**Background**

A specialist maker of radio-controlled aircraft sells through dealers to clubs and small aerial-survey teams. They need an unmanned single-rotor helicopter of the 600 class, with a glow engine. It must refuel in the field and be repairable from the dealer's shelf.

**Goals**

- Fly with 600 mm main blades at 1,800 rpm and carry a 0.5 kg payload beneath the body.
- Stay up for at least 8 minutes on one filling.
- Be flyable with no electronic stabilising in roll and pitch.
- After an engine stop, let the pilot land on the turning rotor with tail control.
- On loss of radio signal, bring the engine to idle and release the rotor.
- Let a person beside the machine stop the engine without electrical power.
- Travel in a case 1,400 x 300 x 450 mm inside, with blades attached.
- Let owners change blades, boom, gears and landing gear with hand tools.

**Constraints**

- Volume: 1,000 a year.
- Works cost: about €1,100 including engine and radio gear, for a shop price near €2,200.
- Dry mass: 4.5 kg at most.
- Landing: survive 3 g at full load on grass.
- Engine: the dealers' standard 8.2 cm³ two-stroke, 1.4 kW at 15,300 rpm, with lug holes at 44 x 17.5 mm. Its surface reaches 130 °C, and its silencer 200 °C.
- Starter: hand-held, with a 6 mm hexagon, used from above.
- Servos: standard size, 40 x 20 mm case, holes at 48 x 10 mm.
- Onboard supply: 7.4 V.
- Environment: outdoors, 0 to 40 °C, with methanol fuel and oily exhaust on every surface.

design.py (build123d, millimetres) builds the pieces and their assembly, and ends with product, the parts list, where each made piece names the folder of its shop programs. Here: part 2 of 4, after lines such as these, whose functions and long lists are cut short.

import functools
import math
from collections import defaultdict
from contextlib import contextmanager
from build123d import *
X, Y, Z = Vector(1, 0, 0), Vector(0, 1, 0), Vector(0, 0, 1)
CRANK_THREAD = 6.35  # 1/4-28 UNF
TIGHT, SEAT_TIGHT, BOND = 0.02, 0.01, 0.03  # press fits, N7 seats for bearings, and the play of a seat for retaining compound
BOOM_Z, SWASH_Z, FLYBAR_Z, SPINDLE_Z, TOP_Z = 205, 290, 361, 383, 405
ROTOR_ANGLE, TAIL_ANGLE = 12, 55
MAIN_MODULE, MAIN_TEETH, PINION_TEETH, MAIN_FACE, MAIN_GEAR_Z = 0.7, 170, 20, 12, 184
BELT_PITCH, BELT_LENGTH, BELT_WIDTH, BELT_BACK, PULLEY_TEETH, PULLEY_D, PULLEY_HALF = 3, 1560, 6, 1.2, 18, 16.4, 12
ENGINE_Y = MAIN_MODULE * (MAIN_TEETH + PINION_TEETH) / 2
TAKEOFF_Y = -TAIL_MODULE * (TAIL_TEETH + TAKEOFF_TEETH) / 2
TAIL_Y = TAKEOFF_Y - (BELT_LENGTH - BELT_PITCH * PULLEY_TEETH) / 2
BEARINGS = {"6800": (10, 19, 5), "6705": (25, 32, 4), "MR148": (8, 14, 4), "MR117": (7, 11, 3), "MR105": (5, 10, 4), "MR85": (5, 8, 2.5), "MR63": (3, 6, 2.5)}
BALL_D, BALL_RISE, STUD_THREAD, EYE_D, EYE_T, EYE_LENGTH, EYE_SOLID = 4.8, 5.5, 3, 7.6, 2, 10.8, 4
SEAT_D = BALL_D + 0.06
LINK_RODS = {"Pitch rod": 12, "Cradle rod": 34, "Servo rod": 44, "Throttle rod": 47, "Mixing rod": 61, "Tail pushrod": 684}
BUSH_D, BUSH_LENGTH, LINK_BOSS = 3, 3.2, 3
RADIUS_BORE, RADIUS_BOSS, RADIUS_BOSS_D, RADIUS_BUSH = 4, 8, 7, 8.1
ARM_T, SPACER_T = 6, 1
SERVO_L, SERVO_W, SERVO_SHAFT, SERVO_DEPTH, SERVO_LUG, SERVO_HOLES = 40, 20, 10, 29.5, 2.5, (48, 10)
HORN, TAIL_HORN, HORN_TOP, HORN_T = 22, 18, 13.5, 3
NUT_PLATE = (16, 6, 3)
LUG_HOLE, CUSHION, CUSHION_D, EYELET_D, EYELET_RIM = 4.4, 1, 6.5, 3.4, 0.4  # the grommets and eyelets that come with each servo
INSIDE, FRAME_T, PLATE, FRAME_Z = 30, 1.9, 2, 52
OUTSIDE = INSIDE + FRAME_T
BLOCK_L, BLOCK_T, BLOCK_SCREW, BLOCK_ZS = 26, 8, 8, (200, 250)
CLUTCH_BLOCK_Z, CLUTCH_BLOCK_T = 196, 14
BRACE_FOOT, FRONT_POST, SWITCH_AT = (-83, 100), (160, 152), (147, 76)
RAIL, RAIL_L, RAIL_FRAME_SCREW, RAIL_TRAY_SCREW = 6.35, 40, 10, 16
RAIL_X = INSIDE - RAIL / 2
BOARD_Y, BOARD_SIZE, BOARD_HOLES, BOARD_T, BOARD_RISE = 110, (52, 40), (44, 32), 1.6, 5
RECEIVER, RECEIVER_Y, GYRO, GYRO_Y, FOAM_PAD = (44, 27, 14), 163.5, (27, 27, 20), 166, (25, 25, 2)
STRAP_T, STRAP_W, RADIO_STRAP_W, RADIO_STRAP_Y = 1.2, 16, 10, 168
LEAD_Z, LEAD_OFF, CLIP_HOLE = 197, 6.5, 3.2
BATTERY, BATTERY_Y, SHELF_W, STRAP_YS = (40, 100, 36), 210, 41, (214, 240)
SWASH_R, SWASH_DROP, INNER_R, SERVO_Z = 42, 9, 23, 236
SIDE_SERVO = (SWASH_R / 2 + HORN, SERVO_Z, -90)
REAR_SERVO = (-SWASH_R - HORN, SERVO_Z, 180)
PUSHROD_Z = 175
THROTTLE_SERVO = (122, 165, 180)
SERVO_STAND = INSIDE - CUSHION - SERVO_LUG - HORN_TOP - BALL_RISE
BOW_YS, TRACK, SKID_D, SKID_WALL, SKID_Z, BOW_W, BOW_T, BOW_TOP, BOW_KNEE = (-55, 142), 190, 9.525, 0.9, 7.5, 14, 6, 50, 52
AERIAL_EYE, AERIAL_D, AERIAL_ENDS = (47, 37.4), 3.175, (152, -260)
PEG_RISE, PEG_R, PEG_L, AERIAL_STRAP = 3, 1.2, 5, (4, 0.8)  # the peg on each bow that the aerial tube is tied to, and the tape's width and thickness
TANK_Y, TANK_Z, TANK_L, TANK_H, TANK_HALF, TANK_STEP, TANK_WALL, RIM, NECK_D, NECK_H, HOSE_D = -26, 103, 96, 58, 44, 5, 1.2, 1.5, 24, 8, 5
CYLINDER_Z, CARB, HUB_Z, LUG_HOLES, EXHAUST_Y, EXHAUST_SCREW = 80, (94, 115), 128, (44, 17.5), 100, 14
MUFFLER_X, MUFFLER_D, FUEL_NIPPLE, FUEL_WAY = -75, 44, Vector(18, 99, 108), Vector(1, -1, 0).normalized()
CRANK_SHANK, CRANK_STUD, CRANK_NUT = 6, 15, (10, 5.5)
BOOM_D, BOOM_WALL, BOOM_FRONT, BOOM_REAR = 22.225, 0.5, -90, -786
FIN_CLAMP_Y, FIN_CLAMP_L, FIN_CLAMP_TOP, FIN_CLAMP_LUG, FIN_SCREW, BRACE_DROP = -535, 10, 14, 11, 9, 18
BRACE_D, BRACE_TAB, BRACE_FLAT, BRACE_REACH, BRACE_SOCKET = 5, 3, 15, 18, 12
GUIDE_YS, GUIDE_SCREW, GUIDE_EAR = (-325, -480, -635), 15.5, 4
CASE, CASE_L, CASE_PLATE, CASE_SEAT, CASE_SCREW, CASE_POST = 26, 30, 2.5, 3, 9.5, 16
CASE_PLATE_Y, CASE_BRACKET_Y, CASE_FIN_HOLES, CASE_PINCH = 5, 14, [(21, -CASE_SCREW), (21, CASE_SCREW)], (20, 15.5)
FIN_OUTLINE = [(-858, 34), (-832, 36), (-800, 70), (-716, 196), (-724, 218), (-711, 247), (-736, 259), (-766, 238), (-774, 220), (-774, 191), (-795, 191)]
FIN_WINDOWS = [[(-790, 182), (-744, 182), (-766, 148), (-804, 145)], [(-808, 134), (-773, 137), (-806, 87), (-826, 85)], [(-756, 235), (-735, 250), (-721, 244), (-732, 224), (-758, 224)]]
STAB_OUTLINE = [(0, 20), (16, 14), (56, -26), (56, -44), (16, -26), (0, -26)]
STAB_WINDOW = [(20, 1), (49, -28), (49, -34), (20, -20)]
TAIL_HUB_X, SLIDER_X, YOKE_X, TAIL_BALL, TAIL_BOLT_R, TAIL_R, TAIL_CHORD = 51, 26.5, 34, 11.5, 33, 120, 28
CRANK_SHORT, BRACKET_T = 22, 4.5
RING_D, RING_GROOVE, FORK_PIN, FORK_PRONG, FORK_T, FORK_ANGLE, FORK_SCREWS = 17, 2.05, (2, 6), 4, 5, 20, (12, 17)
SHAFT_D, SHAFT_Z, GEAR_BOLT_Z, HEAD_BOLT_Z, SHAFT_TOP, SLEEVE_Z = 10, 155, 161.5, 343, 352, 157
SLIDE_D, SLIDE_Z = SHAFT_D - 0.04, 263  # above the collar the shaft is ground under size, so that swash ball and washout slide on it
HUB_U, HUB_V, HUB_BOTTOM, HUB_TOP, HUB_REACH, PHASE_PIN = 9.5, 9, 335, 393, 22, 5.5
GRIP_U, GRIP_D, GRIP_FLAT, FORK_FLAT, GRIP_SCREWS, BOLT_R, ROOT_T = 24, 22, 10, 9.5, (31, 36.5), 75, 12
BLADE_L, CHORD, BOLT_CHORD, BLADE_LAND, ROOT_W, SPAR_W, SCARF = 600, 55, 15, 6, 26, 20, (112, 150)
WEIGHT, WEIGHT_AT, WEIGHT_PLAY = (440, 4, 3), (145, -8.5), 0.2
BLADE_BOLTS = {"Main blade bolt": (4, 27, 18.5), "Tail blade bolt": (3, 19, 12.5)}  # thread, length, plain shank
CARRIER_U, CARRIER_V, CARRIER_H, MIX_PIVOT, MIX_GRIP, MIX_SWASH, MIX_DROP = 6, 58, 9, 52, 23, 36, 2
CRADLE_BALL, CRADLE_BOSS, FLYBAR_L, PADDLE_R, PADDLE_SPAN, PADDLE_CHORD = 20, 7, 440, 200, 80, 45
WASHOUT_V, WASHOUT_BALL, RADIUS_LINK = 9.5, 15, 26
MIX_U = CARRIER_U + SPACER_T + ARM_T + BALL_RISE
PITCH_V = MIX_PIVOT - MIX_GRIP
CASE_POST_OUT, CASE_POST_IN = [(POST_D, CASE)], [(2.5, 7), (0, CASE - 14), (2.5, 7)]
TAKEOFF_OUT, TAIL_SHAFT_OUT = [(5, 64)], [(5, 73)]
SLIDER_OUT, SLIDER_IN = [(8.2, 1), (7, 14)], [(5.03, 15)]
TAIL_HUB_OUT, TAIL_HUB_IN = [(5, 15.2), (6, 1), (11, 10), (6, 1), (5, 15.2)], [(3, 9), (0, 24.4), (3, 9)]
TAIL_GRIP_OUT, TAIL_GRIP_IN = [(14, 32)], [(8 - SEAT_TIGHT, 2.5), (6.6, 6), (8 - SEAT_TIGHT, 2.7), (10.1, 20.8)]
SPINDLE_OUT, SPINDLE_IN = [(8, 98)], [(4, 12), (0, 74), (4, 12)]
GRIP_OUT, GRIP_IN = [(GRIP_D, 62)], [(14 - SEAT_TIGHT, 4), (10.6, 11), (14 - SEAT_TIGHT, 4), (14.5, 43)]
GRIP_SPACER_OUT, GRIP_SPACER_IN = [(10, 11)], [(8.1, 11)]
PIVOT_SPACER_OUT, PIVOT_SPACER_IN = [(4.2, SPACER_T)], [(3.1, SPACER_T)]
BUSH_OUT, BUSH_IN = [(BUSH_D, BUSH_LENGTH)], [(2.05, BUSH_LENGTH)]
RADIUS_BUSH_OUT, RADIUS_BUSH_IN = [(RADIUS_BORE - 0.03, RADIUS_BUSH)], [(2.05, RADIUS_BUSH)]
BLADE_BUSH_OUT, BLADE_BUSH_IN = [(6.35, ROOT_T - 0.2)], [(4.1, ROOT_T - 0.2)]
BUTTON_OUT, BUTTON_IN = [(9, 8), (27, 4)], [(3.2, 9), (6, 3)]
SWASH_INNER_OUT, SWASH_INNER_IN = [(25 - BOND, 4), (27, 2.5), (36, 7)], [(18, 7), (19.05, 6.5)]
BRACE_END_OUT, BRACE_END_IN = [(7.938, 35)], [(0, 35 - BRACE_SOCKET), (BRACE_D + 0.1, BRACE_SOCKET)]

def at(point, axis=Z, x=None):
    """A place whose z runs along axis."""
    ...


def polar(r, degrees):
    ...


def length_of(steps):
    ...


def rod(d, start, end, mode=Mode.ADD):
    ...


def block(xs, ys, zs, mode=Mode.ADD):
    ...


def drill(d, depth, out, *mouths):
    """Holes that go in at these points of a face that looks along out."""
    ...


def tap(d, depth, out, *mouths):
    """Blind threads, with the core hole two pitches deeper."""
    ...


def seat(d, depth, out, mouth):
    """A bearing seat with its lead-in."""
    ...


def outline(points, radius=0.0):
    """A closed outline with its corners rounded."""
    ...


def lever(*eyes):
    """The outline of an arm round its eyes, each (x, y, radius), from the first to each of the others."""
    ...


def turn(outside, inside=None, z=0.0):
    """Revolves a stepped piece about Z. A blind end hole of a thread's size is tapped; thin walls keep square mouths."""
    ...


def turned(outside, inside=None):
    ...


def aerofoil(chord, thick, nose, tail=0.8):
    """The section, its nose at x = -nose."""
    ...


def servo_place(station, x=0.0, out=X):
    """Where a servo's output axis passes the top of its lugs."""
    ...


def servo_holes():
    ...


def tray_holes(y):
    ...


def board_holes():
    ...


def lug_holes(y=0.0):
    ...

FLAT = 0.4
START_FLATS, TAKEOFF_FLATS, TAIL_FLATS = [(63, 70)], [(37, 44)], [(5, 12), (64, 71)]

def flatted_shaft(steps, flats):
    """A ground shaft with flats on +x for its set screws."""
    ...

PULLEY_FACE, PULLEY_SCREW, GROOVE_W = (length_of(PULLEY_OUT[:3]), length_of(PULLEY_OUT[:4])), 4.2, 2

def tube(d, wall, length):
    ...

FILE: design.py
def make_boom():
    return tube(BOOM_D, BOOM_WALL, BOOM_FRONT - BOOM_REAR)


BRACE_FROM = Vector(OUTSIDE + BRACE_TAB / 2, *BRACE_FOOT)
BRACE_TO = Vector(FIN_CLAMP_LUG + BRACE_TAB / 2, FIN_CLAMP_Y, BOOM_Z - BRACE_DROP)
BRACE_TOE = math.degrees(math.asin((BRACE_FROM.X - BRACE_TO.X) / (BRACE_TO - BRACE_FROM).length))
BRACE_L, BRACE_WALL = round((BRACE_TO - BRACE_FROM).length - 2 * BRACE_REACH) - 1, 0.8
BRACE_EYE = length_of(BRACE_END_OUT) - BRACE_SOCKET - BRACE_REACH


def make_brace():
    return tube(BRACE_D, BRACE_WALL, BRACE_L)


def make_brace_end():
    """Its tab is toed, so that it lies flat on frame or clamp."""
    with BuildPart() as end:
        turn(BRACE_END_OUT, BRACE_END_IN, -BRACE_EYE)
        with Locations(Rot(0, BRACE_TOE, 0)):
            for way in (-1, 1):
                block((way * BRACE_TAB / 2, way * 8), (-5, 5), (-8, BRACE_FLAT), Mode.SUBTRACT)
            drill(3.2, 10, X, (5, 0, 0))
    return end.part


def make_fin_clamp():
    """Drawn along the boom: y is up."""
    with BuildPart() as clamp:
        with BuildSketch() as section:
            add(outline([(-13.5, FIN_CLAMP_TOP), (-13.5, -5), (-9, -11.5), (-FIN_CLAMP_LUG, -15), (-FIN_CLAMP_LUG, -BRACE_DROP - 4), (FIN_CLAMP_LUG, -BRACE_DROP - 4),
                         (FIN_CLAMP_LUG, -15), (9, -11.5), (13.5, -5), (13.5, FIN_CLAMP_TOP)], 2.5))
            Circle(BOOM_D / 2, mode=Mode.SUBTRACT)
            with Locations((0, -BRACE_DROP)):
                Rectangle(3.4, 20, mode=Mode.SUBTRACT)
        extrude(amount=FIN_CLAMP_L)
        drill(3.2, 2 * FIN_CLAMP_LUG, X, (FIN_CLAMP_LUG, -BRACE_DROP, FIN_CLAMP_L / 2))
        tap(2.5, 4.5, Y, *[(x, FIN_CLAMP_TOP, FIN_CLAMP_L / 2) for x in (-FIN_SCREW, FIN_SCREW)])
    return clamp.part


def make_horizontal_fin():
    with BuildPart() as fin:
        with BuildSketch():
            add(outline(STAB_OUTLINE[:-1] + [(-x, y) for x, y in STAB_OUTLINE[-2:0:-1]], 5))
            for side in (-1, 1):
                add(outline([(side * x, y) for x, y in STAB_WINDOW], 2), mode=Mode.SUBTRACT)
            with Locations((-FIN_SCREW, 0), (FIN_SCREW, 0)):
                Circle(2.7 / 2, mode=Mode.SUBTRACT)
        extrude(amount=PLATE)
    return fin.part


def make_vertical_fin():
    """Drawn flat about the boom's rear end: x is the airframe's Y, y its Z."""
    local = lambda points: [(y - BOOM_REAR, z - BOOM_Z) for y, z in points]
    with BuildPart() as fin:
        with BuildSketch():
            add(outline(local(FIN_OUTLINE), 4))
            for window in FIN_WINDOWS:
                add(outline(local(window), 3), mode=Mode.SUBTRACT)
            with Locations(*CASE_FIN_HOLES):
                Circle(2.7 / 2, mode=Mode.SUBTRACT)
        extrude(amount=PLATE)
    return fin.part


def make_rod_guide():
    """Drawn along the boom: y is up. A screw through its ears clamps it."""
    with BuildPart() as guide:
        with BuildSketch():
            Circle(BOOM_D / 2 + 1.8)
            add(lever((0, -BOOM_D / 2 - 1, 2.4), (0, PUSHROD_Z - BOOM_Z, 2)))
            with Locations((0, PUSHROD_Z - BOOM_Z)):
                Circle(3.8)
                Circle(2.1, mode=Mode.SUBTRACT)
            with Locations((0, BOOM_D / 2)):
                Rectangle(2 * GUIDE_EAR, GUIDE_SCREW + 3 - BOOM_D / 2, align=(Align.CENTER, Align.MIN))
            with Locations((0, GUIDE_SCREW)):
                Rectangle(1.2, 20, mode=Mode.SUBTRACT)
            Circle(BOOM_D / 2, mode=Mode.SUBTRACT)
        extrude(amount=3, both=True)
        drill(2.7, 2 * GUIDE_EAR, X, (GUIDE_EAR, GUIDE_SCREW, 0))
    return guide.part


def make_tail_clamp():
    """Drawn along the boom from its rear end: x is the airframe's -X, y is up."""
    half = CASE / 2
    with BuildPart() as clamp:
        block((-half, half), (-half, half), (0, CASE_L))
        block((-6, 6), (half, half + 6), (CASE_PINCH[0] - 6, CASE_PINCH[0] + 6))
        drill(BOOM_D, CASE_L, Z, (0, 0, CASE_L))
        block((-1.25, 1.25), (0, 20), (0, CASE_L), Mode.SUBTRACT)
        drill(2.7, 6, -X, (-6, CASE_PINCH[1], CASE_PINCH[0]))
        drill(2.5, 6, X, (6, CASE_PINCH[1], CASE_PINCH[0]))
        for side in (-1, 1):
            tap(2.5, 4.3, X * side, *[(side * half, y, CASE_PLATE_Y) for y in (-CASE_SCREW, CASE_SCREW)])
        tap(2.5, 4.3, X, *[(half, y, z) for z, y in CASE_FIN_HOLES])
        tap(2.5, 4.3, -Y, *[(x, -half, CASE_BRACKET_Y) for x in (-CASE_SCREW, CASE_SCREW)])
    return clamp.part


def make_tail_plate():
    """Drawn flat about the tail shaft, x forward. The lip behind its bearing takes the tail rotor's thrust."""
    screws = BOOM_REAR + CASE_PLATE_Y - TAIL_Y
    with BuildPart() as plate:
        with BuildSketch():
            add(outline([(screws + 5, -13), (screws + 5, 13), (screws - 8, 13), (-6, 9), (-CASE_POST - 4.5, 4.5), (-CASE_POST - 4.5, -4.5), (-6, -9), (screws - 8, -13)], 3))
            add(lever((24, 0, 6), (13, 0, 4)), mode=Mode.SUBTRACT)
            with Locations((screws, -CASE_SCREW), (screws, CASE_SCREW), (-CASE_POST, 0)):
                Circle(2.7 / 2, mode=Mode.SUBTRACT)
        extrude(amount=CASE_PLATE)
        rod(13, (0, 0, 0), (0, 0, CASE_SEAT + 1))
        drill(8.8, CASE_SEAT + 1, -Z, (0, 0, 0))
        seat(BEARINGS["MR105"][1] - SEAT_TIGHT, CASE_SEAT, -Z, (0, 0, 0))
    return plate.part


def make_tail_post():
    return turned(CASE_POST_OUT, CASE_POST_IN)


def make_tail_shaft():
    return flatted_shaft(TAIL_SHAFT_OUT, TAIL_FLATS)


CRANK_AT = (SLIDER_X, TAIL_Y + CRANK_SHORT)


def make_crank_bracket():
    """Drawn about the middle of its two screws."""
    pivot = (CRANK_AT[0], CRANK_AT[1] - BOOM_REAR - CASE_BRACKET_Y)
    with BuildPart() as bracket:
        with BuildSketch():
            add(lever((CASE_SCREW, 0, 4.5), (-CASE_SCREW, 0, 3.5), (*pivot, 3.5)))
            with Locations((-CASE_SCREW, 0), (CASE_SCREW, 0)):
                Circle(2.7 / 2, mode=Mode.SUBTRACT)
            with Locations(pivot):
                Circle(3 / 2, mode=Mode.SUBTRACT)
        extrude(amount=BRACKET_T)
    return bracket.part


def pivot_arm(eyes):
    """An arm on two MR63 bearings; eyes are (x, y, hole)."""
    _, outside, width = BEARINGS["MR63"]
    extrude(lever((0, 0, 4.4), *[(x, y, max(hole / 2 + 1.6, 3)) for x, y, hole in eyes]), ARM_T)
    drill(5.2, ARM_T, Z, (0, 0, ARM_T))
    seat(outside - SEAT_TIGHT, width, Z, (0, 0, ARM_T))
    seat(outside - SEAT_TIGHT, width, -Z, (0, 0, 0))
    for x, y, hole in eyes:
        drill(hole, ARM_T, Z, (x, y, ARM_T))


def fork_screws():
    """On the bellcrank, whose long arm is +x."""
    return [(x, y - CRANK_SHORT) for x, y in (polar(reach, 90 - FORK_ANGLE) for reach in FORK_SCREWS)]


def make_bellcrank():
    outer, inner = fork_screws()
    with BuildPart() as crank:
        extrude(outline([(0, 0), outer, (outer[0] + 3, outer[1] - 1), (inner[0] + 5.5, 0)]), ARM_T)
        pivot_arm([(SLIDER_X, 0, 3), (*outer, 2.7)])
        drill(2.7, ARM_T, Z, (*inner, ARM_T))
    return crank.part


FORK_FOOT, FORK_GAP, FORK_THREAD = CASE / 2 + BRACKET_T + SPACER_T, RING_D / 2 + 0.3, 7


def make_crank_fork():
    """Drawn about the tail shaft, y up. Its pins take the slider ring from above and below, so that it is pushed on its axis."""
    tip, throat, top = -FORK_T / 2, FORK_SCREWS[0] - FORK_T / 2, FORK_GAP + FORK_PRONG
    with BuildPart() as fork:
        extrude(outline([(tip, FORK_GAP), (throat, FORK_GAP), (throat, -FORK_GAP), (tip, -FORK_GAP), (tip, -top), (throat, -top), (throat, -FORK_FOOT), (FORK_SCREWS[1] + FORK_T / 2, -FORK_FOOT),
                         (FORK_SCREWS[1] + FORK_T / 2, 1 - FORK_GAP), (throat + 3, top), (tip, top)], 1.2), FORK_T / 2, both=True)
        drill(FORK_PIN[0] - TIGHT, 2 * top, Y, (0, top, 0))
        tap(2.5, FORK_THREAD, -Y, *[(reach, -FORK_FOOT, 0) for reach in FORK_SCREWS])
    return fork.part


def make_slider_sleeve():
    return turned(SLIDER_OUT, SLIDER_IN)


RING_IN = [(11 - SEAT_TIGHT, 3), (10, 1), (11 - SEAT_TIGHT, 3)]
RING_FLANGE = (RING_D, (length_of(RING_IN) - RING_GROOVE) / 2)
RING_OUT = [RING_FLANGE, (13, RING_GROOVE), RING_FLANGE]


def make_slider_ring():
    """The fork's pins run in its groove."""
    return turned(RING_OUT, RING_IN)


YOKE_FACE = TAIL_BALL - BUSH_LENGTH / 2


def make_pitch_yoke():
    corners = [(-2, -5.5), (5, -5.5), (TAIL_BALL - 3, -YOKE_FACE), (TAIL_BALL + 2.6, -YOKE_FACE), (TAIL_BALL + 2.6, -2.5), (6, 2)]
    with BuildPart() as yoke:
        extrude(outline(corners + [(-x, -y) for x, y in corners], 1), 3, both=True)
        rod(8.2, (0, 0, -4), (0, 0, -3))
        drill(7 + BOND, 7, Z, (0, 0, 3))
        for way in (-1, 1):
            tap(2, 5.5, Y * -way, (way * TAIL_BALL, -way * YOKE_FACE, 0))
    return yoke.part


def ball_eye():
    """The eye of a link, which springs over a 4.8 mm ball."""
    Cylinder(EYE_D / 2, EYE_T)
    Sphere(SEAT_D / 2, mode=Mode.SUBTRACT)


def make_tail_link():
    reach = TAIL_HUB_X - YOKE_X
    with BuildPart() as link:
        extrude(lever((0, 0, 2.2), (reach, 0, 2)), EYE_T / 2, both=True)
        ball_eye()
        with Locations((reach, 0)):
            Cylinder(2.9, LINK_BOSS)
            Cylinder(BUSH_D / 2 + 0.05, LINK_BOSS, mode=Mode.SUBTRACT)
    return link.part


def make_link_bush():
    return turned(BUSH_OUT, BUSH_IN)


def make_tail_hub():
    with BuildPart() as hub:
        turn(TAIL_HUB_OUT, TAIL_HUB_IN, -length_of(TAIL_HUB_OUT) / 2)
        drill(5.02, 12, X, (6, 0, 0))
        drill(3, 6, Y, (0, 6, 0))
    return hub.part


TAIL_GRIP_R, TAIL_ROOT_T, TAIL_GRIP_FLAT, TAIL_SLOT = 6, 4, 6.5, 26


def make_tail_grip():
    """Drawn about the hub's middle: z runs out along the blade, and the bolt lies along x."""
    end = TAIL_GRIP_R + length_of(TAIL_GRIP_OUT)
    with BuildPart() as grip:
        turn(TAIL_GRIP_OUT, TAIL_GRIP_IN, TAIL_GRIP_R)
        block((-TAIL_ROOT_T / 2, TAIL_ROOT_T / 2), (-8, 8), (TAIL_SLOT, end), Mode.SUBTRACT)
        for way in (-1, 1):
            block((way * TAIL_GRIP_FLAT, way * 8), (-8, 8), (TAIL_SLOT + 2, end), Mode.SUBTRACT)
        block((-8, 8), (TAIL_BALL - BALL_RISE, 8), (TAIL_GRIP_R, TAIL_BALL + 4), Mode.SUBTRACT)
        drill(3.1, 16, X, (8, 0, TAIL_BOLT_R))
        drill(3, 8, Y, (0, 8, TAIL_BALL))
    return grip.part


ROOT_SPACER = 8


def make_root_spacer():
    """It fills the hollow that the bearing's bore leaves in a cheek of the tail grip, so that the bolt clamps the root face to face."""
    with BuildPart() as spacer:
        turn([(TAIL_GRIP_IN[-1][0], ROOT_SPACER)], None, -ROOT_SPACER / 2)
        split(bisect_by=Plane.YZ.offset(TAIL_ROOT_T / 2), keep=Keep.TOP)
        drill(3.1, ROOT_SPACER, X, (ROOT_SPACER, 0, 0))
    return spacer.part


def make_tail_blade():
    """Drawn about its bolt, x outward, the nose toward -y."""
    tip, nose = TAIL_R - TAIL_BOLT_R, 8
    with BuildPart() as blade:
        extrude(Plane.YZ * aerofoil(TAIL_CHORD, 3, nose), tip)
        extrude(outline([(8, -nose - 1), (tip - 4, -nose - 1), (tip, -3), (tip, TAIL_CHORD - nose + 1), (28, TAIL_CHORD - nose + 1), (8, 5)]), 3, both=True, mode=Mode.INTERSECT)
        extrude(lever((0, 0, 6.5), (12, 0, 5)), TAIL_ROOT_T / 2, both=True)
        Cylinder(3.1 / 2, TAIL_ROOT_T, mode=Mode.SUBTRACT)
    return blade.part


# ---------------------------------------------------------------- rotor head

def make_swash_inner():
    reach = INNER_R - BALL_RISE
    with BuildPart() as ring:
        turn(SWASH_INNER_OUT, SWASH_INNER_IN, -10)
        with BuildSketch(Plane.XY.offset(-3.5)):
            Circle(20)
            with BuildSketch(mode=Mode.SUBTRACT) as cross:
                Circle(13.5)
                Rectangle(2 * reach, 7)
                Rectangle(7, 2 * reach)
                fillet([v for v in cross.vertices() if math.hypot(v.X, v.Y) < 14], 2.5)
        extrude(amount=7, mode=Mode.SUBTRACT)
        for out in (X, Y, -X, -Y):
            tap(3, 4, out, out * reach)
    return ring.part


SWASH_WAYS = [Vector(*polar(1, a)) for a in (270, 30, 150)]
SWASH_POST = 30.5


def make_swash_outer():
    reach, (_, outside, width) = SWASH_R - BALL_RISE, BEARINGS["6705"]
    with BuildPart() as ring:
        with BuildSketch(Plane.XY.offset(-SWASH_DROP - 3)) as plan:
            Circle(18.5)
            with PolarLocations(reach / 2, 3, 30):
                Rectangle(reach, 7)
            fillet([v for v in plan.vertices() if math.hypot(v.X, v.Y) < 19], 6)
        extrude(amount=6)
        with PolarLocations((reach + SWASH_POST) / 2, 3, 30):
            with Locations((0, 0, (3 - SWASH_DROP) / 2)):
                Box(reach - SWASH_POST, 7, SWASH_DROP + 3)
        drill(outside - 2, 6, Z, (0, 0, 3 - SWASH_DROP))
        seat(outside + BOND, width, Z, (0, 0, 3 - SWASH_DROP))
        for way in SWASH_WAYS:
            tap(3, 3.5, way, way * reach)
    return ring.part


def phase_pins(z):
    return [(PHASE_PIN, -PHASE_PIN, z), (-PHASE_PIN, PHASE_PIN, z)]


def make_washout_base():
    with BuildPart() as base:
        with BuildSketch():
            RectangleRounded(16.6, 2 * WASHOUT_V, 3)
        extrude(amount=7, both=True)
        drill(SHAFT_D, 14, Z, (0, 0, 7))
        drill(2.03, 14, Z, *phase_pins(7))
        drill(3, 2 * WASHOUT_V, Y, (0, WASHOUT_V, 0))
    return base.part


def make_washout_arm():
    with BuildPart() as arm:
        pivot_arm([(WASHOUT_BALL, 0, 3), (-INNER_R, 0, 2)])
    return arm.part


MIX_BALLS = [(MIX_GRIP, 0), (MIX_SWASH, -MIX_DROP)]


def make_mixing_arm():
    """Its end is cranked down, so that the swashplate's link clears the pitch link when the arm stands steeply up."""
    with BuildPart() as arm:
        pivot_arm([(*ball, 3) for ball in MIX_BALLS])
    return arm.part


RADIUS_CRANK = WASHOUT_V + SPACER_T - RADIUS_BUSH / 2


def make_radius_link(bore=RADIUS_BORE):
    """Drawn about its ball: x is up, and the hinge lies along y. The long boss keeps the swashplate in phase with the head."""
    inner, outer = RADIUS_CRANK - RADIUS_BOSS / 2, RADIUS_CRANK + RADIUS_BOSS / 2
    with BuildPart() as link:
        extrude(outline([(0, -2), (8, -2), (8, 2), (0, 2)]), EYE_T / 2, both=True)
        extrude(outline([(6, -2), (9, -2), (21, inner), (RADIUS_LINK, inner), (RADIUS_LINK, outer), (21, outer), (7.5, 2), (6, 2)]), 1.5, both=True)
        ball_eye()
        rod(RADIUS_BOSS_D, (RADIUS_LINK, inner, 0), (RADIUS_LINK, outer, 0))
        drill(bore, RADIUS_BOSS, Y, (RADIUS_LINK, outer, 0))
    return link.part


def make_radius_bush():
    return turned(RADIUS_BUSH_OUT, RADIUS_BUSH_IN)


TEETER = 15
HUB_WINDOW = round(CARRIER_H / 2 / math.cos(math.radians(TEETER)) + HUB_V * math.tan(math.radians(TEETER)), 1)
DAMPER_D, DAMPER_DEPTH, HUB_BOSS = 12.4, 4.9, 17  # two O-rings a side, squeezed 12% on the spindle


def make_head_hub():
    """Drawn about the spindle's middle, x along the spindle."""
    bottom, top, flybar = HUB_BOTTOM - SPINDLE_Z, HUB_TOP - SPINDLE_Z, FLYBAR_Z - SPINDLE_Z
    with BuildPart() as hub:
        block((-HUB_U, HUB_U), (-HUB_V, HUB_V), (bottom, top))
        rod(HUB_BOSS, (-HUB_REACH, 0, 0), (HUB_REACH, 0, 0))
        with BuildSketch(Plane.XZ):
            with Locations((0, flybar)):
                RectangleRounded(2 * CARRIER_U + 0.8, 2 * HUB_WINDOW, 1.7)
        extrude(amount=HUB_V, both=True, mode=Mode.SUBTRACT)
        drill(9, 2 * HUB_REACH, X, (HUB_REACH, 0, 0))
        drill(5.2, 2 * HUB_U, X, (HUB_U, 0, flybar))
        for side in (-1, 1):
            seat(DAMPER_D, DAMPER_DEPTH, X * side, (side * HUB_REACH, 0, 0))
            seat(BEARINGS["MR63"][1] - SEAT_TIGHT, BEARINGS["MR63"][2], X * side, (side * HUB_U, 0, flybar))
        seat(SLIDE_D + 0.02, flybar - bottom, -Z, (0, 0, bottom))
        for d, depth in ((2 + BOND, 5), (1.9, 6)):
            drill(d, depth, -Z, *phase_pins(bottom))
        drill(4.1, 2 * HUB_V, Y, (0, HUB_V, HEAD_BOLT_Z - SPINDLE_Z))
        drill(3, top, Z, (0, 0, top))
    return hub.part


def make_head_button():
    return turned(BUTTON_OUT, BUTTON_IN)


def make_flybar_carrier():
    """Drawn about its pivot, y along the flybar."""
    edge = [(CARRIER_U, 3), (4.5, 5.5), (4.5, MIX_PIVOT - 8), (CARRIER_U, MIX_PIVOT - 4), (CARRIER_U, CARRIER_V)]
    side = [(x, -y) for x, y in edge[::-1]] + edge
    with BuildPart() as carrier:
        extrude(outline(side + [(-x, -y) for x, y in side], 1), CARRIER_H / 2, both=True)
        drill(4.6, 2 * CARRIER_V, Y, (0, CARRIER_V, 0))
        for way in (-1, 1):
            drill(5.2, 4.5, Y * way, (0, way * CARRIER_V, 0))
            seat(BEARINGS["MR63"][1] - SEAT_TIGHT, BEARINGS["MR63"][2], Y * way, (0, way * CARRIER_V, 0))
            drill(3, CARRIER_U, X * way, (way * CARRIER_U, 0, 0), (way * CARRIER_U, -way * MIX_PIVOT, 0))
    return carrier.part


CRADLE_U, CRADLE_V = CRADLE_BALL + BALL_RISE, CARRIER_V + SPACER_T


def make_flybar_cradle():
    def ring(u, v, shoulder, end):
        quarter = [(u, shoulder), (end, v)]
        side = quarter + [(-x, y) for x, y in quarter[::-1]]
        return outline(side + [(-x, -y) for x, y in side], 4)

    with BuildPart() as cradle:
        with BuildSketch():
            add(ring(CRADLE_U + 4, CRADLE_V + 6, CRADLE_V - 10, 16))
            add(ring(CRADLE_U, CRADLE_V, CRADLE_V - 12, 15), mode=Mode.SUBTRACT)
        extrude(amount=3, both=True)
        for way in (-1, 1):
            block((-4, 4), (way * CRADLE_V, way * (CRADLE_V + 6)), (3, CRADLE_BOSS))
            drill(3.03, 6, Y * way, (0, way * (CRADLE_V + 6), 0))
            drill(3, CRADLE_BOSS, Z, (0, way * (CRADLE_V + 3), CRADLE_BOSS))
            drill(3, 4, X * way, (way * (CRADLE_U + 4), 0, 0))
    return cradle.part


def wire(d, length):
    with BuildPart() as piece:
        rod(d, (0, 0, 0), (0, 0, length))
    return piece.part


def make_flybar():
    return wire(3, FLYBAR_L)


PADDLE_THREAD = FLYBAR_L / 2 - PADDLE_R
FLYBAR_THREAD = PADDLE_THREAD + 4


def make_paddle(drilled=True):
    """Drawn from its root, x outward, the nose toward -y."""
    nose = 12
    with BuildPart() as paddle:
        extrude(Plane.YZ * aerofoil(PADDLE_CHORD, 4.4, nose), PADDLE_SPAN)
        extrude(outline([(0, -nose - 1), (PADDLE_SPAN - 6, -nose - 1), (PADDLE_SPAN, -4), (PADDLE_SPAN, PADDLE_CHORD - nose + 1), (14, PADDLE_CHORD - nose + 1), (0, 8)]), 3, both=True, mode=Mode.INTERSECT)
        rod(6, (0, 0, 0), (PADDLE_THREAD + 3, 0, 0))
        with Locations(at((PADDLE_THREAD + 5, 0, 0), X)):
            Cone(3, 1.5, 4)
        if drilled:
            tap(3, PADDLE_THREAD + 0.5, -X, (0, 0, 0))
    return paddle.part


def make_spindle():
    return turned(SPINDLE_OUT, SPINDLE_IN)


def make_grip_spacer():
    return turned(GRIP_SPACER_OUT, GRIP_SPACER_IN)


def make_pivot_spacer():
    return turned(PIVOT_SPACER_OUT, PIVOT_SPACER_IN)


GRIP_SLOT = BOLT_R - 16


def make_main_grip():
    """Drawn about the hub's middle: z runs out along the blade, and the bolt lies along x."""
    end = GRIP_U + length_of(GRIP_OUT)
    with BuildPart() as grip:
        turn(GRIP_OUT, GRIP_IN, GRIP_U)
        block((-ROOT_T / 2, ROOT_T / 2), (-12, 12), (GRIP_SLOT, end), Mode.SUBTRACT)
        for way in (-1, 1):
            block((way * FORK_FLAT, way * 12), (-12, 12), (GRIP_SLOT + 4, end), Mode.SUBTRACT)
        with BuildSketch(Plane.YZ):
            with Locations((0, BOLT_R)):
                Rectangle(30, 30, align=(Align.CENTER, Align.MIN))
                Circle(end - BOLT_R - 0.5, mode=Mode.SUBTRACT)
        extrude(amount=12, both=True, mode=Mode.SUBTRACT)
        block((-12, 12), (GRIP_FLAT, 12), (GRIP_U, GRIP_SCREWS[1] + 5), Mode.SUBTRACT)
        drill(4.1, 24, X, (12, 0, BOLT_R))
        drill(2.5, GRIP_FLAT, Y, *[(0, GRIP_FLAT, u) for u in GRIP_SCREWS])
    return grip.part


PITCH_FOOT = 3.5


def make_pitch_arm():
    """Drawn about the hub's middle, x along the blade; it reaches out on the leading side."""
    face, back = PITCH_V - BALL_RISE, GRIP_FLAT + PITCH_FOOT
    with BuildPart() as arm:
        extrude(outline([(GRIP_SCREWS[1] + 4, -GRIP_FLAT), (GRIP_U + 1, -GRIP_FLAT), (MIX_U + 2, 5 - face), (MIX_U - 3.5, 5 - face), (MIX_U - 3.5, -face), (MIX_U + 4, -face),
                         (GRIP_SCREWS[0] - 3.5, -back), (GRIP_SCREWS[1] + 4, -back)], 1), 3.5, both=True)
        drill(2.7, PITCH_FOOT, -Y, *[(u, -back, 0) for u in GRIP_SCREWS])
        drill(3, 6, -Y, (MIX_U, -face, 0))
    return arm.part


BLADE_T, ROOT_END, LAND_END = 7.7, 40, 54


def blade_plan():
    nose, tail = -BOLT_CHORD, CHORD - BOLT_CHORD
    with BuildSketch(mode=Mode.PRIVATE) as sketch:
        Circle(ROOT_W / 2)
        Polygon((0, -ROOT_W / 2), (30, -ROOT_W / 2), (60, nose - 1), (BLADE_L - 12, nose - 1), (BLADE_L, nose + 12), (BLADE_L, tail + 1), (110, tail + 1), (30, ROOT_W / 2), (0, ROOT_W / 2), align=None)
    return sketch.sketch


def blade_body():
    with BuildPart(mode=Mode.PRIVATE) as body:
        extrude(Plane.YZ.offset(LAND_END) * aerofoil(CHORD, BLADE_T, BOLT_CHORD), BLADE_L - LAND_END)
        block((-ROOT_W, LAND_END), (-CHORD, CHORD), (-BLADE_LAND / 2, BLADE_LAND / 2))
        extrude(blade_plan(), BLADE_T, both=True, mode=Mode.INTERSECT)
    return body.part


def trailing_plan():
    """All that lies behind the spar, outboard of the scarf."""
    seam, behind = SPAR_W - BOLT_CHORD, CHORD - BOLT_CHORD
    return outline([(SCARF[0], CHORD), (SCARF[0], behind - 8), (SCARF[1], seam), (BLADE_L + 20, seam), (BLADE_L + 20, CHORD)], 8)


def weight_slot():
    (length, width, _), (start, y) = WEIGHT, WEIGHT_AT
    with BuildSketch(mode=Mode.PRIVATE) as sketch:
        with Locations((start + length / 2, y)):
            SlotCenterToCenter(length, width + WEIGHT_PLAY)
    return sketch.sketch


def make_main_blade():
    """Drawn about its bolt, x outward, the nose toward -y. With its weight the blade balances at 30% of the chord."""
    with BuildPart() as blade:
        add(blade_body())
        extrude(trailing_plan(), BLADE_T, both=True, mode=Mode.SUBTRACT)
        Cylinder(6.4 / 2, BLADE_T, mode=Mode.SUBTRACT)
        extrude(Pos(0, 0, WEIGHT[2] / 2) * weight_slot(), -BLADE_T, mode=Mode.SUBTRACT)
    return blade.part


def make_trailing_edge():
    with BuildPart() as edge:
        add(blade_body())
        extrude(trailing_plan(), BLADE_T, both=True, mode=Mode.INTERSECT)
    return edge.part


def make_nose_weight():
    with BuildPart() as weight:
        Box(*WEIGHT, align=(Align.MIN, Align.CENTER, Align.CENTER))
    return weight.part


def make_slot_filler():
    """Epoxy that shuts the weight in, flush with the underside."""
    with BuildPart() as filler:
        add(blade_body())
        extrude(Pos(0, 0, -WEIGHT[2] / 2) * weight_slot(), -BLADE_T, mode=Mode.INTERSECT)
    return filler.part


def make_root_plate():
    with BuildPart() as plate:
        with BuildSketch():
            add(lever((0, 0, ROOT_W / 2), (ROOT_END, 0, 9)))
            Circle(6.4 / 2, mode=Mode.SUBTRACT)
        extrude(amount=(ROOT_T - BLADE_LAND) / 2)
    return plate.part


def make_blade_bush():
    return turned(BLADE_BUSH_OUT, BLADE_BUSH_IN)


def make_link_rod(name):
    return wire(2, LINK_RODS[name])


def make_regulator_board():
    with BuildPart() as board:
        with BuildSketch():
            Rectangle(*BOARD_SIZE)
            with Locations(*board_holes()):
                Circle(2.7 / 2, mode=Mode.SUBTRACT)
        extrude(amount=BOARD_T)
    return board.part


# ---------------------------------------------------------------- bought parts

def hexagon(across, z, height, mode=Mode.ADD):
    extrude(Pos(0, 0, z) * outline([polar(across / math.sqrt(3), 60 * k) for k in range(6)]), height, mode=mode)


def make_screw(standard):
    kind, size = standard.split()
    d, length = map(float, size.lstrip("M").split("x"))
    with BuildPart() as screw:
        rod(d, (0, 0, 0), (0, 0, -length))
        if kind == "ISO4762":
            rod({2: 3.8, 2.5: 4.5, 3: 5.5, 4: 7}[d], (0, 0, 0), (0, 0, d))
            hexagon({2: 1.5, 2.5: 2, 3: 2.5, 4: 3}[d], d, -0.55 * d, Mode.SUBTRACT)
        elif kind == "ISO7380":
            r, high, key = {2.5: (2.35, 1.4, 1.5), 3: (2.85, 1.65, 2)}[d]
            revolve(Plane.XZ * outline([(0, 0), (r, 0), (r, 0.2 * high), (0.8 * r, 0.65 * high), (0.45 * r, high), (0, high)]), Axis.Z)
            hexagon(key, high, -0.65 * high, Mode.SUBTRACT)
        elif kind == "TAPPING":
            revolve(Plane.XZ * outline([(0, 0), (2.75, 0), (2.75, 1.4), (1.8, 2.4), (0, 2.4)]), Axis.Z)
            for sizes in ((3, 0.7), (0.7, 3)):
                with Locations((0, 0, 2.4)):
                    Box(*sizes, 2.6, mode=Mode.SUBTRACT)
        else:
            hexagon(1.5, 0, -1.5, Mode.SUBTRACT)
    return screw.part


def make_nut(d, across, height, collar=0.0):
    with BuildPart() as nut:
        hexagon(across, 0, height)
        if collar:
            rod(across - 0.4, (0, 0, height), (0, 0, height + collar))
        Cylinder(d / 2, 20, mode=Mode.SUBTRACT)
    return nut.part


def make_ring(bore, outside, width):
    return tube(outside, (outside - bore) / 2, width)


def make_inner_ring(size):
    bore, outside, width = BEARINGS[size]
    return make_ring(bore, bore + 0.32 * (outside - bore), width)


def make_outer_ring(size):
    """With its shields, which lie a little below the faces."""
    bore, outside, width = BEARINGS[size]
    inner, land, r = bore / 2 + 0.16 * (outside - bore) + 0.05, outside / 2 - 0.13 * (outside - bore), outside / 2
    with BuildPart() as ring:
        revolve(Plane.XZ * outline([(inner, 0.2), (land, 0.2), (land, 0), (r, 0), (r, width), (land, width), (land, width - 0.2), (inner, width - 0.2)]), Axis.Z)
    return ring.part


def make_swash_ball():
    with BuildPart() as ball:
        Sphere(8)
        Box(20, 20, 9, mode=Mode.INTERSECT)
        Cylinder(SHAFT_D / 2, 10, mode=Mode.SUBTRACT)
    return ball.part


def make_swash_race():
    with BuildPart() as race:
        Cylinder(19 / 2, 6)
        Sphere(8.04, mode=Mode.SUBTRACT)
    return race.part


def make_damper():
    with BuildPart() as damper:
        Torus((8 + 2.5) / 2, 2.5 / 2)
    return damper.part


def make_ball_stud(pin=0):
    with BuildPart() as stud:
        rod(3, (0, 0, -STUD_THREAD), (0, 0, 0))
        hexagon(4, 0, 1.2)
        rod(2, (0, 0, 0), (0, 0, BALL_RISE + pin))
        with Locations((0, 0, BALL_RISE)):
            Sphere(BALL_D / 2)
    return stud.part


def make_ball_link():
    with BuildPart() as link:
        block((0, EYE_SOLID), (-1.8, 1.8), (-EYE_T / 2, EYE_T / 2))
        revolve(outline([(3.4, 0), (3.4, 1), (5.5, 2), (EYE_LENGTH, 2), (EYE_LENGTH, 1), (EYE_SOLID + 0.5, 1), (EYE_SOLID + 0.5, 0)]), Axis.X)
        ball_eye()
    return link.part


def make_servo_case():
    middle = SERVO_L / 2 - SERVO_SHAFT
    with BuildPart() as case:
        for length, width, z0, z1 in ((SERVO_L, SERVO_W, -SERVO_DEPTH, 8), (SERVO_L + 14, SERVO_W - 2, -SERVO_LUG, 0)):
            with BuildSketch(Plane.XY.offset(z0)):
                with Locations((middle, 0)):
                    RectangleRounded(length, width, 2)
            extrude(amount=z1 - z0)
        rod(13, (0, 0, 8), (0, 0, 9.5))
        drill(6.06, 7, Z, (0, 0, 9.5))
        drill(LUG_HOLE, SERVO_LUG, Z, *servo_holes())
    return case.part


def make_servo_grommet():
    with BuildPart() as grommet:
        turn([(CUSHION_D, CUSHION), (LUG_HOLE, SERVO_LUG), (CUSHION_D, CUSHION)], [(EYELET_D, SERVO_LUG + 2 * CUSHION)], -SERVO_LUG - CUSHION)
    return grommet.part


def make_servo_eyelet():
    """The screw clamps the eyelet, which sets how far the grommet is squeezed."""
    steps = [(EYELET_D, SERVO_LUG + 2 * CUSHION), (CUSHION_D - 0.5, EYELET_RIM)]
    with BuildPart() as eyelet:
        turn(steps, [(2.6, length_of(steps))], -SERVO_LUG - CUSHION)
    return eyelet.part


def horn(z, reach=HORN):
    extrude(Pos(0, 0, z - HORN_T) * lever((0, 0, 4.5), (reach, 0, 3)), HORN_T)
    drill(3, HORN_T, Z, (reach, 0, z))


def make_servo_output():
    with BuildPart() as output:
        rod(6, (0, 0, 2.6), (0, 0, HORN_TOP - 1))
        drill(3, 6, Z, (0, 0, HORN_TOP - 1))
    return output.part


def make_servo_horn(reach):
    with BuildPart() as arm:
        horn(HORN_TOP, reach)
        drill(6, 2, Z, (0, 0, HORN_TOP - 1))
        drill(3.2, 1, Z, (0, 0, HORN_TOP))
    return arm.part

CARB_AT, BARREL_END, THROTTLE_X = (CARB[0] - ENGINE_Y, CARB[1] - CYLINDER_Z), 24, INSIDE + 7


def make_engine():
    """Its origin is where the crankshaft meets the cylinder's axis."""
    nose, exhaust = HUB_Z - CYLINDER_Z, EXHAUST_Y - ENGINE_Y
    with BuildPart() as engine:
        turn([(30, 3), (36, 38), (24, nose - 22)], None, -22)
        block((-25.5, 25.5), (0, 5), (-14, 14))
        fins = [(r, 16 + 3.5 * k + rise) for k in range(10) for r, rise in ((14, 0), (14, 2), (18.5, 2), (18.5, 3.5))]
        revolve(outline([(0, 16), *fins, (21, 51), (21, 66), (7, 66), (7, 58), (2, 58), (2, 64), (0, 64)]), Axis.Y)
        for x in range(-15, 16, 5):
            if x:
                block((x - 1.2, x + 1.2), (56, 66), (-22, 22), Mode.SUBTRACT)
        block((-22, -10), (exhaust - 7, exhaust + 7), (-19, 19))
        tap(3, 9, -X, *[(-22, exhaust, z) for z in (-EXHAUST_SCREW, EXHAUST_SCREW)])
        rod(15, (0, 8, CARB_AT[1]), (0, CARB_AT[0] + 14, CARB_AT[1]))
        rod(14, (-13, *CARB_AT), (13, *CARB_AT))
        rod(5, (-27, *CARB_AT), (-13, *CARB_AT))
        nipple, jet = FUEL_NIPPLE - (0, ENGINE_Y, CYLINDER_Z), Vector(0, CARB_AT[0] + 10, CARB_AT[1])
        rod(5, jet, jet + (nipple - FUEL_WAY * 7 - jet) * 1.2)
        rod(3.4, nipple - FUEL_WAY * 7, nipple)
        drill(9, 5, Y, (0, CARB_AT[0] + 14, CARB_AT[1]))
        drill(10.06, 20, X, (13, *CARB_AT))
        drill(3.2, 5, Y, *lug_holes(5))
        drill(15.06, 50, Z, (0, 0, nose - 3))
    return engine.part


def make_crankshaft():
    """With its keyed and knurled drive washer, a plain shank and the thread."""
    with BuildPart() as crank:
        turn([(15, 50), (22, 2.9), (CRANK_THREAD, CRANK_STUD)], None, HUB_Z - CYLINDER_Z - 52.9)
    return crank.part


def make_throttle_barrel():
    with BuildPart() as barrel:
        turn([(10, 20.5), (7, BARREL_END - 13.6)], None, -6.9)
        drill(3, 7, Z, (0, 0, BARREL_END))
    return barrel.part


def make_throttle_arm():
    """It reaches out through the frame's window, and comes off before the engine is lowered out between the frames."""
    with BuildPart() as arm:
        rod(7, (0, 0, BARREL_END), (0, 0, THROTTLE_X))
        horn(THROTTLE_X)
        drill(3.2, THROTTLE_X, Z, (0, 0, THROTTLE_X))
    return arm.part


MUFFLER_REAR, MUFFLER_NIPPLE = -46, 20


def make_muffler():
    """Drawn about its can's axis at y = 0."""
    r = MUFFLER_D / 2
    with BuildPart() as muffler:
        revolve(outline([(4.5, MUFFLER_REAR - 26), (5.5, MUFFLER_REAR - 26), (6, MUFFLER_REAR - 24), (5.5, MUFFLER_REAR - 23), (5.5, MUFFLER_REAR - 10),
                          (r - 7, MUFFLER_REAR - 6), (r, MUFFLER_REAR + 4), (r, 118), (r - 5, 126), (0, 130),
                         (0, MUFFLER_REAR - 10), (4.5, MUFFLER_REAR - 10)]), Axis.Y)
        block((0, -22 - MUFFLER_X), (EXHAUST_Y - 7, EXHAUST_Y + 7), (-19, 19))
        rod(3.4, (0, MUFFLER_NIPPLE, 0), (0, MUFFLER_NIPPLE, r + 6))
        for d, depth in ((3.2, -MUFFLER_X), (6.5, -MUFFLER_X - 8)):
            drill(d, depth, -X, *[(-r, EXHAUST_Y, z) for z in (-EXHAUST_SCREW, EXHAUST_SCREW)])
    return muffler.part


def make_deflector():
    with BuildPart() as hose:
        with BuildLine(Plane.YZ) as path:
            FilletPolyline((0, 0), (-22, 0), (-50, 6), (-98, -16), radius=45)
        with BuildSketch(Plane.XZ):
            Circle(7)
            Circle(5.3, mode=Mode.SUBTRACT)
        sweep(path=path.line)
    return hose.part


def make_skid_plug():
    with BuildPart() as plug:
        turn([(SKID_D - 2 * SKID_WALL + 0.4, 7), (SKID_D, 3)], None, -7)
    return plug.part


def make_tank_stopper():
    """With elbows for the feed and the pressure line, and the weighted pickup on its soft hose."""
    with BuildPart() as stopper:
        turn([(8, 12), (HOSE_D, 52), (NECK_D - 1, 6), (NECK_D + 2, 2)], None, -70)
        for x, way in ((5, Y), (-5, -X)):
            rod(5, (x, 0, 2), (x, 0, 9.5))
            rod(3.4, (x, 0, 7), Vector(x, 0, 7) + way * 9)
    return stopper.part


def make_belt():  # drawn without its teeth
    """It turns a quarter inside the boom."""
    r, span = PULLEY_D / 2 + BELT_BACK / 2, TAKEOFF_Y - TAIL_Y
    with BuildPart() as belt:
        for side in (-1, 1):
            for k in range(7):
                t = k / 6
                with BuildSketch(Plane((side * r * (1 - t), -span * t, -side * r * t), x_dir=Vector(X).rotate(Axis.Y, 90 * t), z_dir=Y)):
                    Rectangle(BELT_BACK, BELT_WIDTH)
            loft()
        for place in (Location(), at((0, -span, 0), X, Z)):
            revolve(place * (Plane.XZ * (Pos(r, 0) * outline([(a * BELT_BACK / 2, b * BELT_WIDTH / 2) for a, b in ((-1, -1), (1, -1), (1, 1), (-1, 1))]))), Axis(place), 180)
    return belt.part


def make_case(length, width, height, radius=2.0):
    with BuildPart() as case:
        with BuildSketch():
            RectangleRounded(length, width, radius)
        extrude(amount=height)
    return case.part


def make_strap(width, *edge):
    """A strap drawn tight round a bundle, whose right edge is given as (x, z)."""
    bundle = outline([*edge, *[(-x, z) for x, z in edge[::-1]]])
    with BuildPart() as strap:
        with BuildSketch(Plane.XZ):
            add(bundle)
            offset(amount=STRAP_T)
            add(bundle, mode=Mode.SUBTRACT)
        extrude(amount=width / 2, both=True)
    return strap.part


def make_battery_strap():
    return make_strap(STRAP_W, (SHELF_W / 2, 0), (SHELF_W / 2, PLATE + BATTERY[2]))


def make_radio_strap():
    return make_strap(RADIO_STRAP_W, (GYRO[0] / 2, -FOAM_PAD[2] - GYRO[2]), (RECEIVER[0] / 2, 0), (RECEIVER[0] / 2, PLATE + FOAM_PAD[2] + RECEIVER[2]))


def make_board_standoff():
    with BuildPart() as standoff:
        hexagon(5, 0, BOARD_RISE)
        rod(2.5, (0, 0, 0), (0, 0, -6))
        drill(2.5, 4, Z, (0, 0, BOARD_RISE))
    return standoff.part


def make_wire_clip():
    """Its barb snaps through a hole in the frame."""
    with BuildPart() as clip:
        block((-4, 4), (-3.5, 3.5), (0, 1.2))
        block((-2, 2), (-3.5, 3.5), (0, LEAD_OFF + 3.5))
        drill(4.4, 4, X, (2, 0, LEAD_OFF))
        stem, under = CLIP_HOLE / 2 - 0.05, -FRAME_T - 0.05
        revolve(Plane.XZ * outline([(0, 0), (stem, 0), (stem, under), (stem + 0.4, under), (stem - 0.4, under - 2), (0, under - 2)]), Axis.Z)
        block((-0.5, 0.5), (-3, 3), (under - 2, 0), Mode.SUBTRACT)
    return clip.part


def make_fuel_clip():
    """A ratchet clip on the fuel hose, along x: pressed shut, it stops the engine with no radio or battery."""
    with BuildPart() as clip:
        with BuildSketch():
            RectangleRounded(14, HOSE_D + 6, 3)
            RectangleRounded(11.6, HOSE_D + 3.6, 1.8, mode=Mode.SUBTRACT)
            with GridLocations(0, HOSE_D + 2.4, 1, 2):
                Circle(1.2)
        extrude(amount=4, both=True)
        drill(HOSE_D, 14, X, (7, 0, 0))
    return clip.part


def make_switch():
    with BuildPart() as switch:
        block((-6.5, 6.5), (-4, 4), (-13, -FRAME_T))
        block((-5, 5), (-0.4, 0.4), (-18, -13))
        turn([(6, FRAME_T + 5), (2.8, 9)], None, -FRAME_T)
    return switch.part


def make_aerial_strap():
    """Two turns of tape, drawn about the aerial tube; y points to the bow's peg."""
    width, thick = AERIAL_STRAP
    with BuildPart() as strap:
        with BuildSketch():
            add(lever((0, 0, AERIAL_D / 2 + thick), (0, PEG_RISE, PEG_R + thick)))
            add(lever((0, 0, AERIAL_D / 2), (0, PEG_RISE, PEG_R)), mode=Mode.SUBTRACT)
        extrude(amount=width)
    return strap.part


def make_aerial_tube():
    """It runs back from the front bow's eye and trails behind the rear one."""
    length = AERIAL_ENDS[0] - AERIAL_ENDS[1]
    with BuildPart() as sleeve:
        with BuildLine() as path:
            FilletPolyline((0, 0, 0), (0, -length + 160, 0), (-25, -length, -16), radius=300)
        with BuildSketch(Plane.XZ):
            Circle(AERIAL_D / 2)
            Circle(0.9, mode=Mode.SUBTRACT)
        sweep(path=path.line)
    return sleeve.part


# ---------------------------------------------------------------- assembly, in its order

PLACES, BODIES, JOINS, JOINTS, LOOPS, ORDER = defaultdict(list), defaultdict(list, airframe=[]), [], [], [], [[]]
SCREWS, DRIVES = {}, []
WASHERS = {3: (3.2, 7, 0.5), 4: (4.3, 9, 0.8)}
# Screws, set screws and ball studs that go into metal are set with medium thread-locking compound


def copy_of(piece, place, body):
    PLACES[piece].append(place)
    BODIES[body].append(f"{piece}-{len(PLACES[piece])}")
    return BODIES[body][-1]


def heading(place, way=Z):
    return tuple(round(v, 6) for v in (place * Pos(way)).position - place.position)


def fit(piece, place, body="airframe", way=Z, travel=30, **held):
    """Puts a copy on, from the side way in its own coordinates; held names its joins, as press=copy."""
    name = copy_of(piece, place, body)
    ORDER[-1].append({"put": [name], "from": heading(place, way), "travel": travel})
    JOINS.extend([name, other, how] for how, others in held.items() for other in ([others] if isinstance(others, str) else others))
    return name


def fit_unit(place, *parts, way=Z, travel=30):
    """The parts of one bought unit, each (piece, body) and perhaps its place in the unit, go on together."""
    names = [copy_of(piece, place * own[0] if own else place, body) for piece, body, *own in parts]
    ORDER[-1].append({"put": names, "from": heading(place, way), "travel": travel})
    return names


@contextmanager
def group(name, way, travel):
    ORDER.append([])
    yield
    steps = ORDER.pop()
    ORDER[-1] += [{"group": name, "steps": steps}, {"put": ["@" + name], "from": tuple(way), "travel": travel}]


def screw(size, place, body="airframe", kind="ISO4762"):
    piece = {"ISO4762": "Screw", "ISO7380": "Button screw", "ISO4026": "Set screw", "TAPPING": "Tapping screw"}[kind] + " " + size
    SCREWS[piece] = f"{kind} {size}"
    return fit(piece, place, body, travel=float(size.split("x")[1]) + 3)


def set_screw(place, tip, body, length=4):
    """place looks out from the shaft's axis; the screw's point stands at tip from it."""
    return screw(f"M3x{length}", place * Pos(0, 0, tip + length), body, "ISO4026")


def bearing(size, place, housing, outer_body, inner_body, way=Z, travel=12, how="press"):
    """Puts a bearing into its housing and gives its inner ring."""
    outer, inner = fit_unit(place, (f"{size} outer ring", outer_body), (f"{size} inner ring", inner_body), way=way, travel=travel)
    if housing:
        JOINS.append([outer, housing, how])
    return inner


def joint(name, kind, on, place, **words):
    """Each joint is named after the body that it moves, and lies along z of place."""
    JOINTS.append({"name": name, "type": kind, "on": on, "moves": name, "at": tuple(place.position), "axis": heading(place), **words})


def stud(place, body, piece="Ball stud"):
    """Screws a ball stud in and gives its ball."""
    fit(piece, place, body, travel=6)
    return body, place * Pos(0, 0, BALL_RISE)


def link_rod(name, piece, a, b, travel=30):
    """The rod of a link, midway between the places of its balls."""
    along = (b.position - a.position).normalized()
    fit(piece, at((a.position + b.position - along * LINK_RODS[piece]) / 2, along), name, travel=travel)


def link_ends(name, *balls, guided=False):
    """Two ball links, screwed to the rod and snapped over their balls. A guided link swings in one plane."""
    (first, a), (second, b) = balls
    along = (b.position - a.position).normalized()
    for ball, way in ((a, along), (b, -along)):
        axis = Vector(heading(ball))
        fit("Ball link", at(ball.position, axis - way * axis.dot(way), way), name, -X, 10)
    joint(name, "hinge" if guided else "ball", first, a if guided else at(a.position, along))
    LOOPS.append({"between": [name, second], "type": "ball", "at": tuple(b.position)})


def link(name, piece, *balls, guided=False, way=None):
    (_, a), (_, b) = balls
    with group(name, way or Vector(heading(a)) + Vector(heading(b)), 8):
        link_rod(name, piece, a, b)
        link_ends(name, *balls, guided=guided)


def pivoted(piece, place, on, body):
    """An arm with its two bearings and spacers, screwed to the face at place. Gives the arm's own place."""
    arm_place, width = place * Pos(0, 0, SPACER_T), BEARINGS["MR63"][2]
    fit("Pivot spacer", place, on, travel=5)
    with group(body, heading(place), 6):
        arm = fit(piece, arm_place, body)
        bearing("MR63", arm_place, arm, body, on, -Z)
        fit("Pivot spacer", arm_place * Pos(0, 0, width), on, travel=8)
        bearing("MR63", arm_place * Pos(0, 0, ARM_T - width), arm, body, on)
    fit("Pivot spacer", arm_place * Pos(0, 0, ARM_T), on, travel=3)
    screw("M3x12", arm_place * Pos(0, 0, ARM_T + SPACER_T), on, "ISO7380")
    joint(body, "hinge", on, arm_place * Pos(0, 0, ARM_T / 2))
    return arm_place


def hinged_link(piece, place, face, on, body, ball, bush="Link bush", length=BUSH_LENGTH, size="M2x8"):
    """A link on a bush that is screwed to face, its eye snapped over ball."""
    fit(piece, place, body, travel=8)
    fit(bush, face, on, travel=length + 2)
    screw(size, face * Pos(0, 0, length), on)
    joint(body, "hinge", on, face * Pos(0, 0, length / 2))
    LOOPS.append({"between": [body, ball[0]], "type": "ball", "at": tuple(ball[1].position)})


def blade_bolt(piece, place, flat, body):
    """A shanked bolt along z of place, through a fork whose outer faces stand at flat; its thread lies outside the fork."""
    d, length, _ = BLADE_BOLTS[piece]
    under = place * at((0, 0, -flat), -Z)
    fit(piece, place * Pos(0, 0, flat), body, travel=length + 3)
    fit(f"Washer M{d}", under, body, travel=9)
    fit(f"Lock nut M{d}", under * Pos(0, 0, WASHERS[d][2]), body, travel=9)


def tray_rails(y, z):
    for side in (-1, 1):
        fit("Tray rail", Pos(side * RAIL_X, y, z - RAIL / 2), way=-Z, travel=8)
    for hole in tray_holes(y):
        screw("M2.5x8", Pos(*hole, z + PLATE))


def wire_clip(frame, x, out, hole, along=Y):
    fit("Wire clip", at((x, *hole), out, along), travel=10, snap=frame)


def frame_screws(side, holes, size="M3x8", kind="ISO4762"):
    for y, z in holes:
        screw(size, at((side * OUTSIDE, y, z), X * side), kind=kind)


def fit_servo(name, kind, station, side, inward, horn_way, swing):
    """A servo on a side frame: put in from outside with its ball under the horn, or looking inward on spacers. Gives the ball."""
    foot, head = SERVO_LUG + CUSHION, CUSHION + EYELET_RIM
    place = servo_place(station, side * (INSIDE - SERVO_STAND - foot), -X * side) if inward else servo_place(station, side * (OUTSIDE + foot), X * side)
    ends, (_, rated, speed, arm) = sorted({x for x, _ in servo_holes()}), SERVOS[kind]
    for x in ends * inward:
        fit("Servo spacer", place * Pos(x, 0, -foot - SERVO_STAND), travel=10)
    with group(name, heading(place), 32):
        case, output = fit_unit(place, (kind + " case", "airframe"), (kind + " output", name))
        for hole in servo_holes():
            for piece in ("Servo grommet", "Servo eyelet"):
                fit(piece, place * Pos(hole), travel=6)
    for x in ends:
        fit("Servo nut plate", place * Pos(x, 0, head if inward else -foot - FRAME_T - NUT_PLATE[2]), way=Z if inward else -Z)
    for x, y in servo_holes():
        screw(*(("M2.5x20", place * at((x, y, -foot - SERVO_STAND - FRAME_T), -Z)) if inward else ("M2.5x10", place * Pos(x, y, head))), kind="ISO4762" if inward else "ISO7380")
    horn_place = at(place.position, heading(place), horn_way)
    with group(name + " horn", heading(place), 12):
        fit(arm, horn_place, name, press=output)
        ball = stud(horn_place * (Pos(HORNS[arm], 0, HORN_TOP) if inward else at((HORNS[arm], 0, HORN_TOP - HORN_T), -Z)), name)
    screw("M3x6", horn_place * Pos(0, 0, HORN_TOP), name, "ISO7380")
    joint(name, "hinge", "airframe", place * Pos(0, 0, 6), range=swing)
    DRIVES.append({"joint": name, "by": [case, output], "rated": rated, "peak": 1.25 * rated, "speed": speed})
    return ball


def sideways(side, x=0.0, y=0.0, z=0.0):
    """The place of a piece that is drawn in side view; a left-hand piece is the mirror of the right."""
    return at((x, y, z), X * side, Y * side)


def pulley(place, body):
    with group(body + " pulley", heading(place), 30):
        wheel = fit("Pulley", place, body)
        fit("Pulley flange", place * Pos(0, 0, PULLEY_FACE[1]), body, travel=10, press=wheel)
    return wheel


# Each servo as it is sold, its rated torque and speed, and its horn
SERVOS = {"Swash servo": ("standard digital servo 7.4 V 1 N m 0.15 s", 0.8, 400, "Servo horn"), "Tail servo": ("standard digital tail servo 7.4 V 1 N m 0.08 s", 0.8, 750, "Tail servo horn"),
          "Throttle servo": ("standard servo 7.4 V 0.38 N m 0.2 s", 0.3, 300, "Servo horn")}
HORNS = {"Servo horn": HORN, "Tail servo horn": TAIL_HORN}
SWASH_SWING = [-50, 50]  # all three by 23 degrees give 11 of collective pitch; one alone tilts the swashplate by 15
TAIL_SWING = [-23, 16]  # 30 degrees of tail pitch against the rotor's torque, and 20 with it
THROTTLE_WAY = Vector(0, THROTTLE_SERVO[1] - CARB[1], CARB[0] - THROTTLE_SERVO[0])  # both arms stand square to their link at half throttle
HEAD = Rot(0, 0, ROTOR_ANGLE)
HEAD_SIDES = [HEAD * Rot(0, 0, turn) for turn in (0, 180)]
ENGINE = Pos(0, ENGINE_Y, 0)
TAKEOFF = Pos(0, TAKEOFF_Y, 0)
TAIL = at((0, TAIL_Y, BOOM_Z), X, Y) * Rot(0, 0, TAIL_ANGLE)
SHAFT_FLAT = 5 / 2 - FLAT
FUEL_LOOP = [Vector(8, 33, 78), Vector(58, 39, 78), Vector(50, 84, 92), FUEL_NIPPLE + FUEL_WAY * 12]  # corners of the hose where it stands out of the right frame
FUEL_CLIP = (FUEL_LOOP[1] + FUEL_LOOP[2]) / 2

joint("main rotor", "hinge", "airframe", at((0, 0, sum(BLOCK_ZS) / 2), -Z))
joint("main gear", "hinge", "airframe", at((0, 0, MAIN_GEAR_Z), -Z))
joint("start shaft", "hinge", "airframe", ENGINE * Pos(0, 0, CLUTCH_BLOCK_Z + CLUTCH_BLOCK_T))
joint("crankshaft", "hinge", "airframe", ENGINE * Pos(0, 0, CYLINDER_Z + 20))
joint("clutch bell", "hinge", "airframe", ENGINE * Pos(0, 0, CLUTCH_BLOCK_Z))
joint("take-off", "hinge", "airframe", TAKEOFF * Pos(0, 0, BOOM_Z))
joint("tail rotor", "hinge", "airframe", TAIL)

# The left frame with its servos and the blocks
left_frame = fit("Side frame", sideways(1, -OUTSIDE))
left_ball = fit_servo("left servo", "Swash servo", SIDE_SERVO, -1, False, -Y, SWASH_SWING)
rear_ball = fit_servo("rear servo", "Swash servo", REAR_SERVO, -1, True, Y, SWASH_SWING)
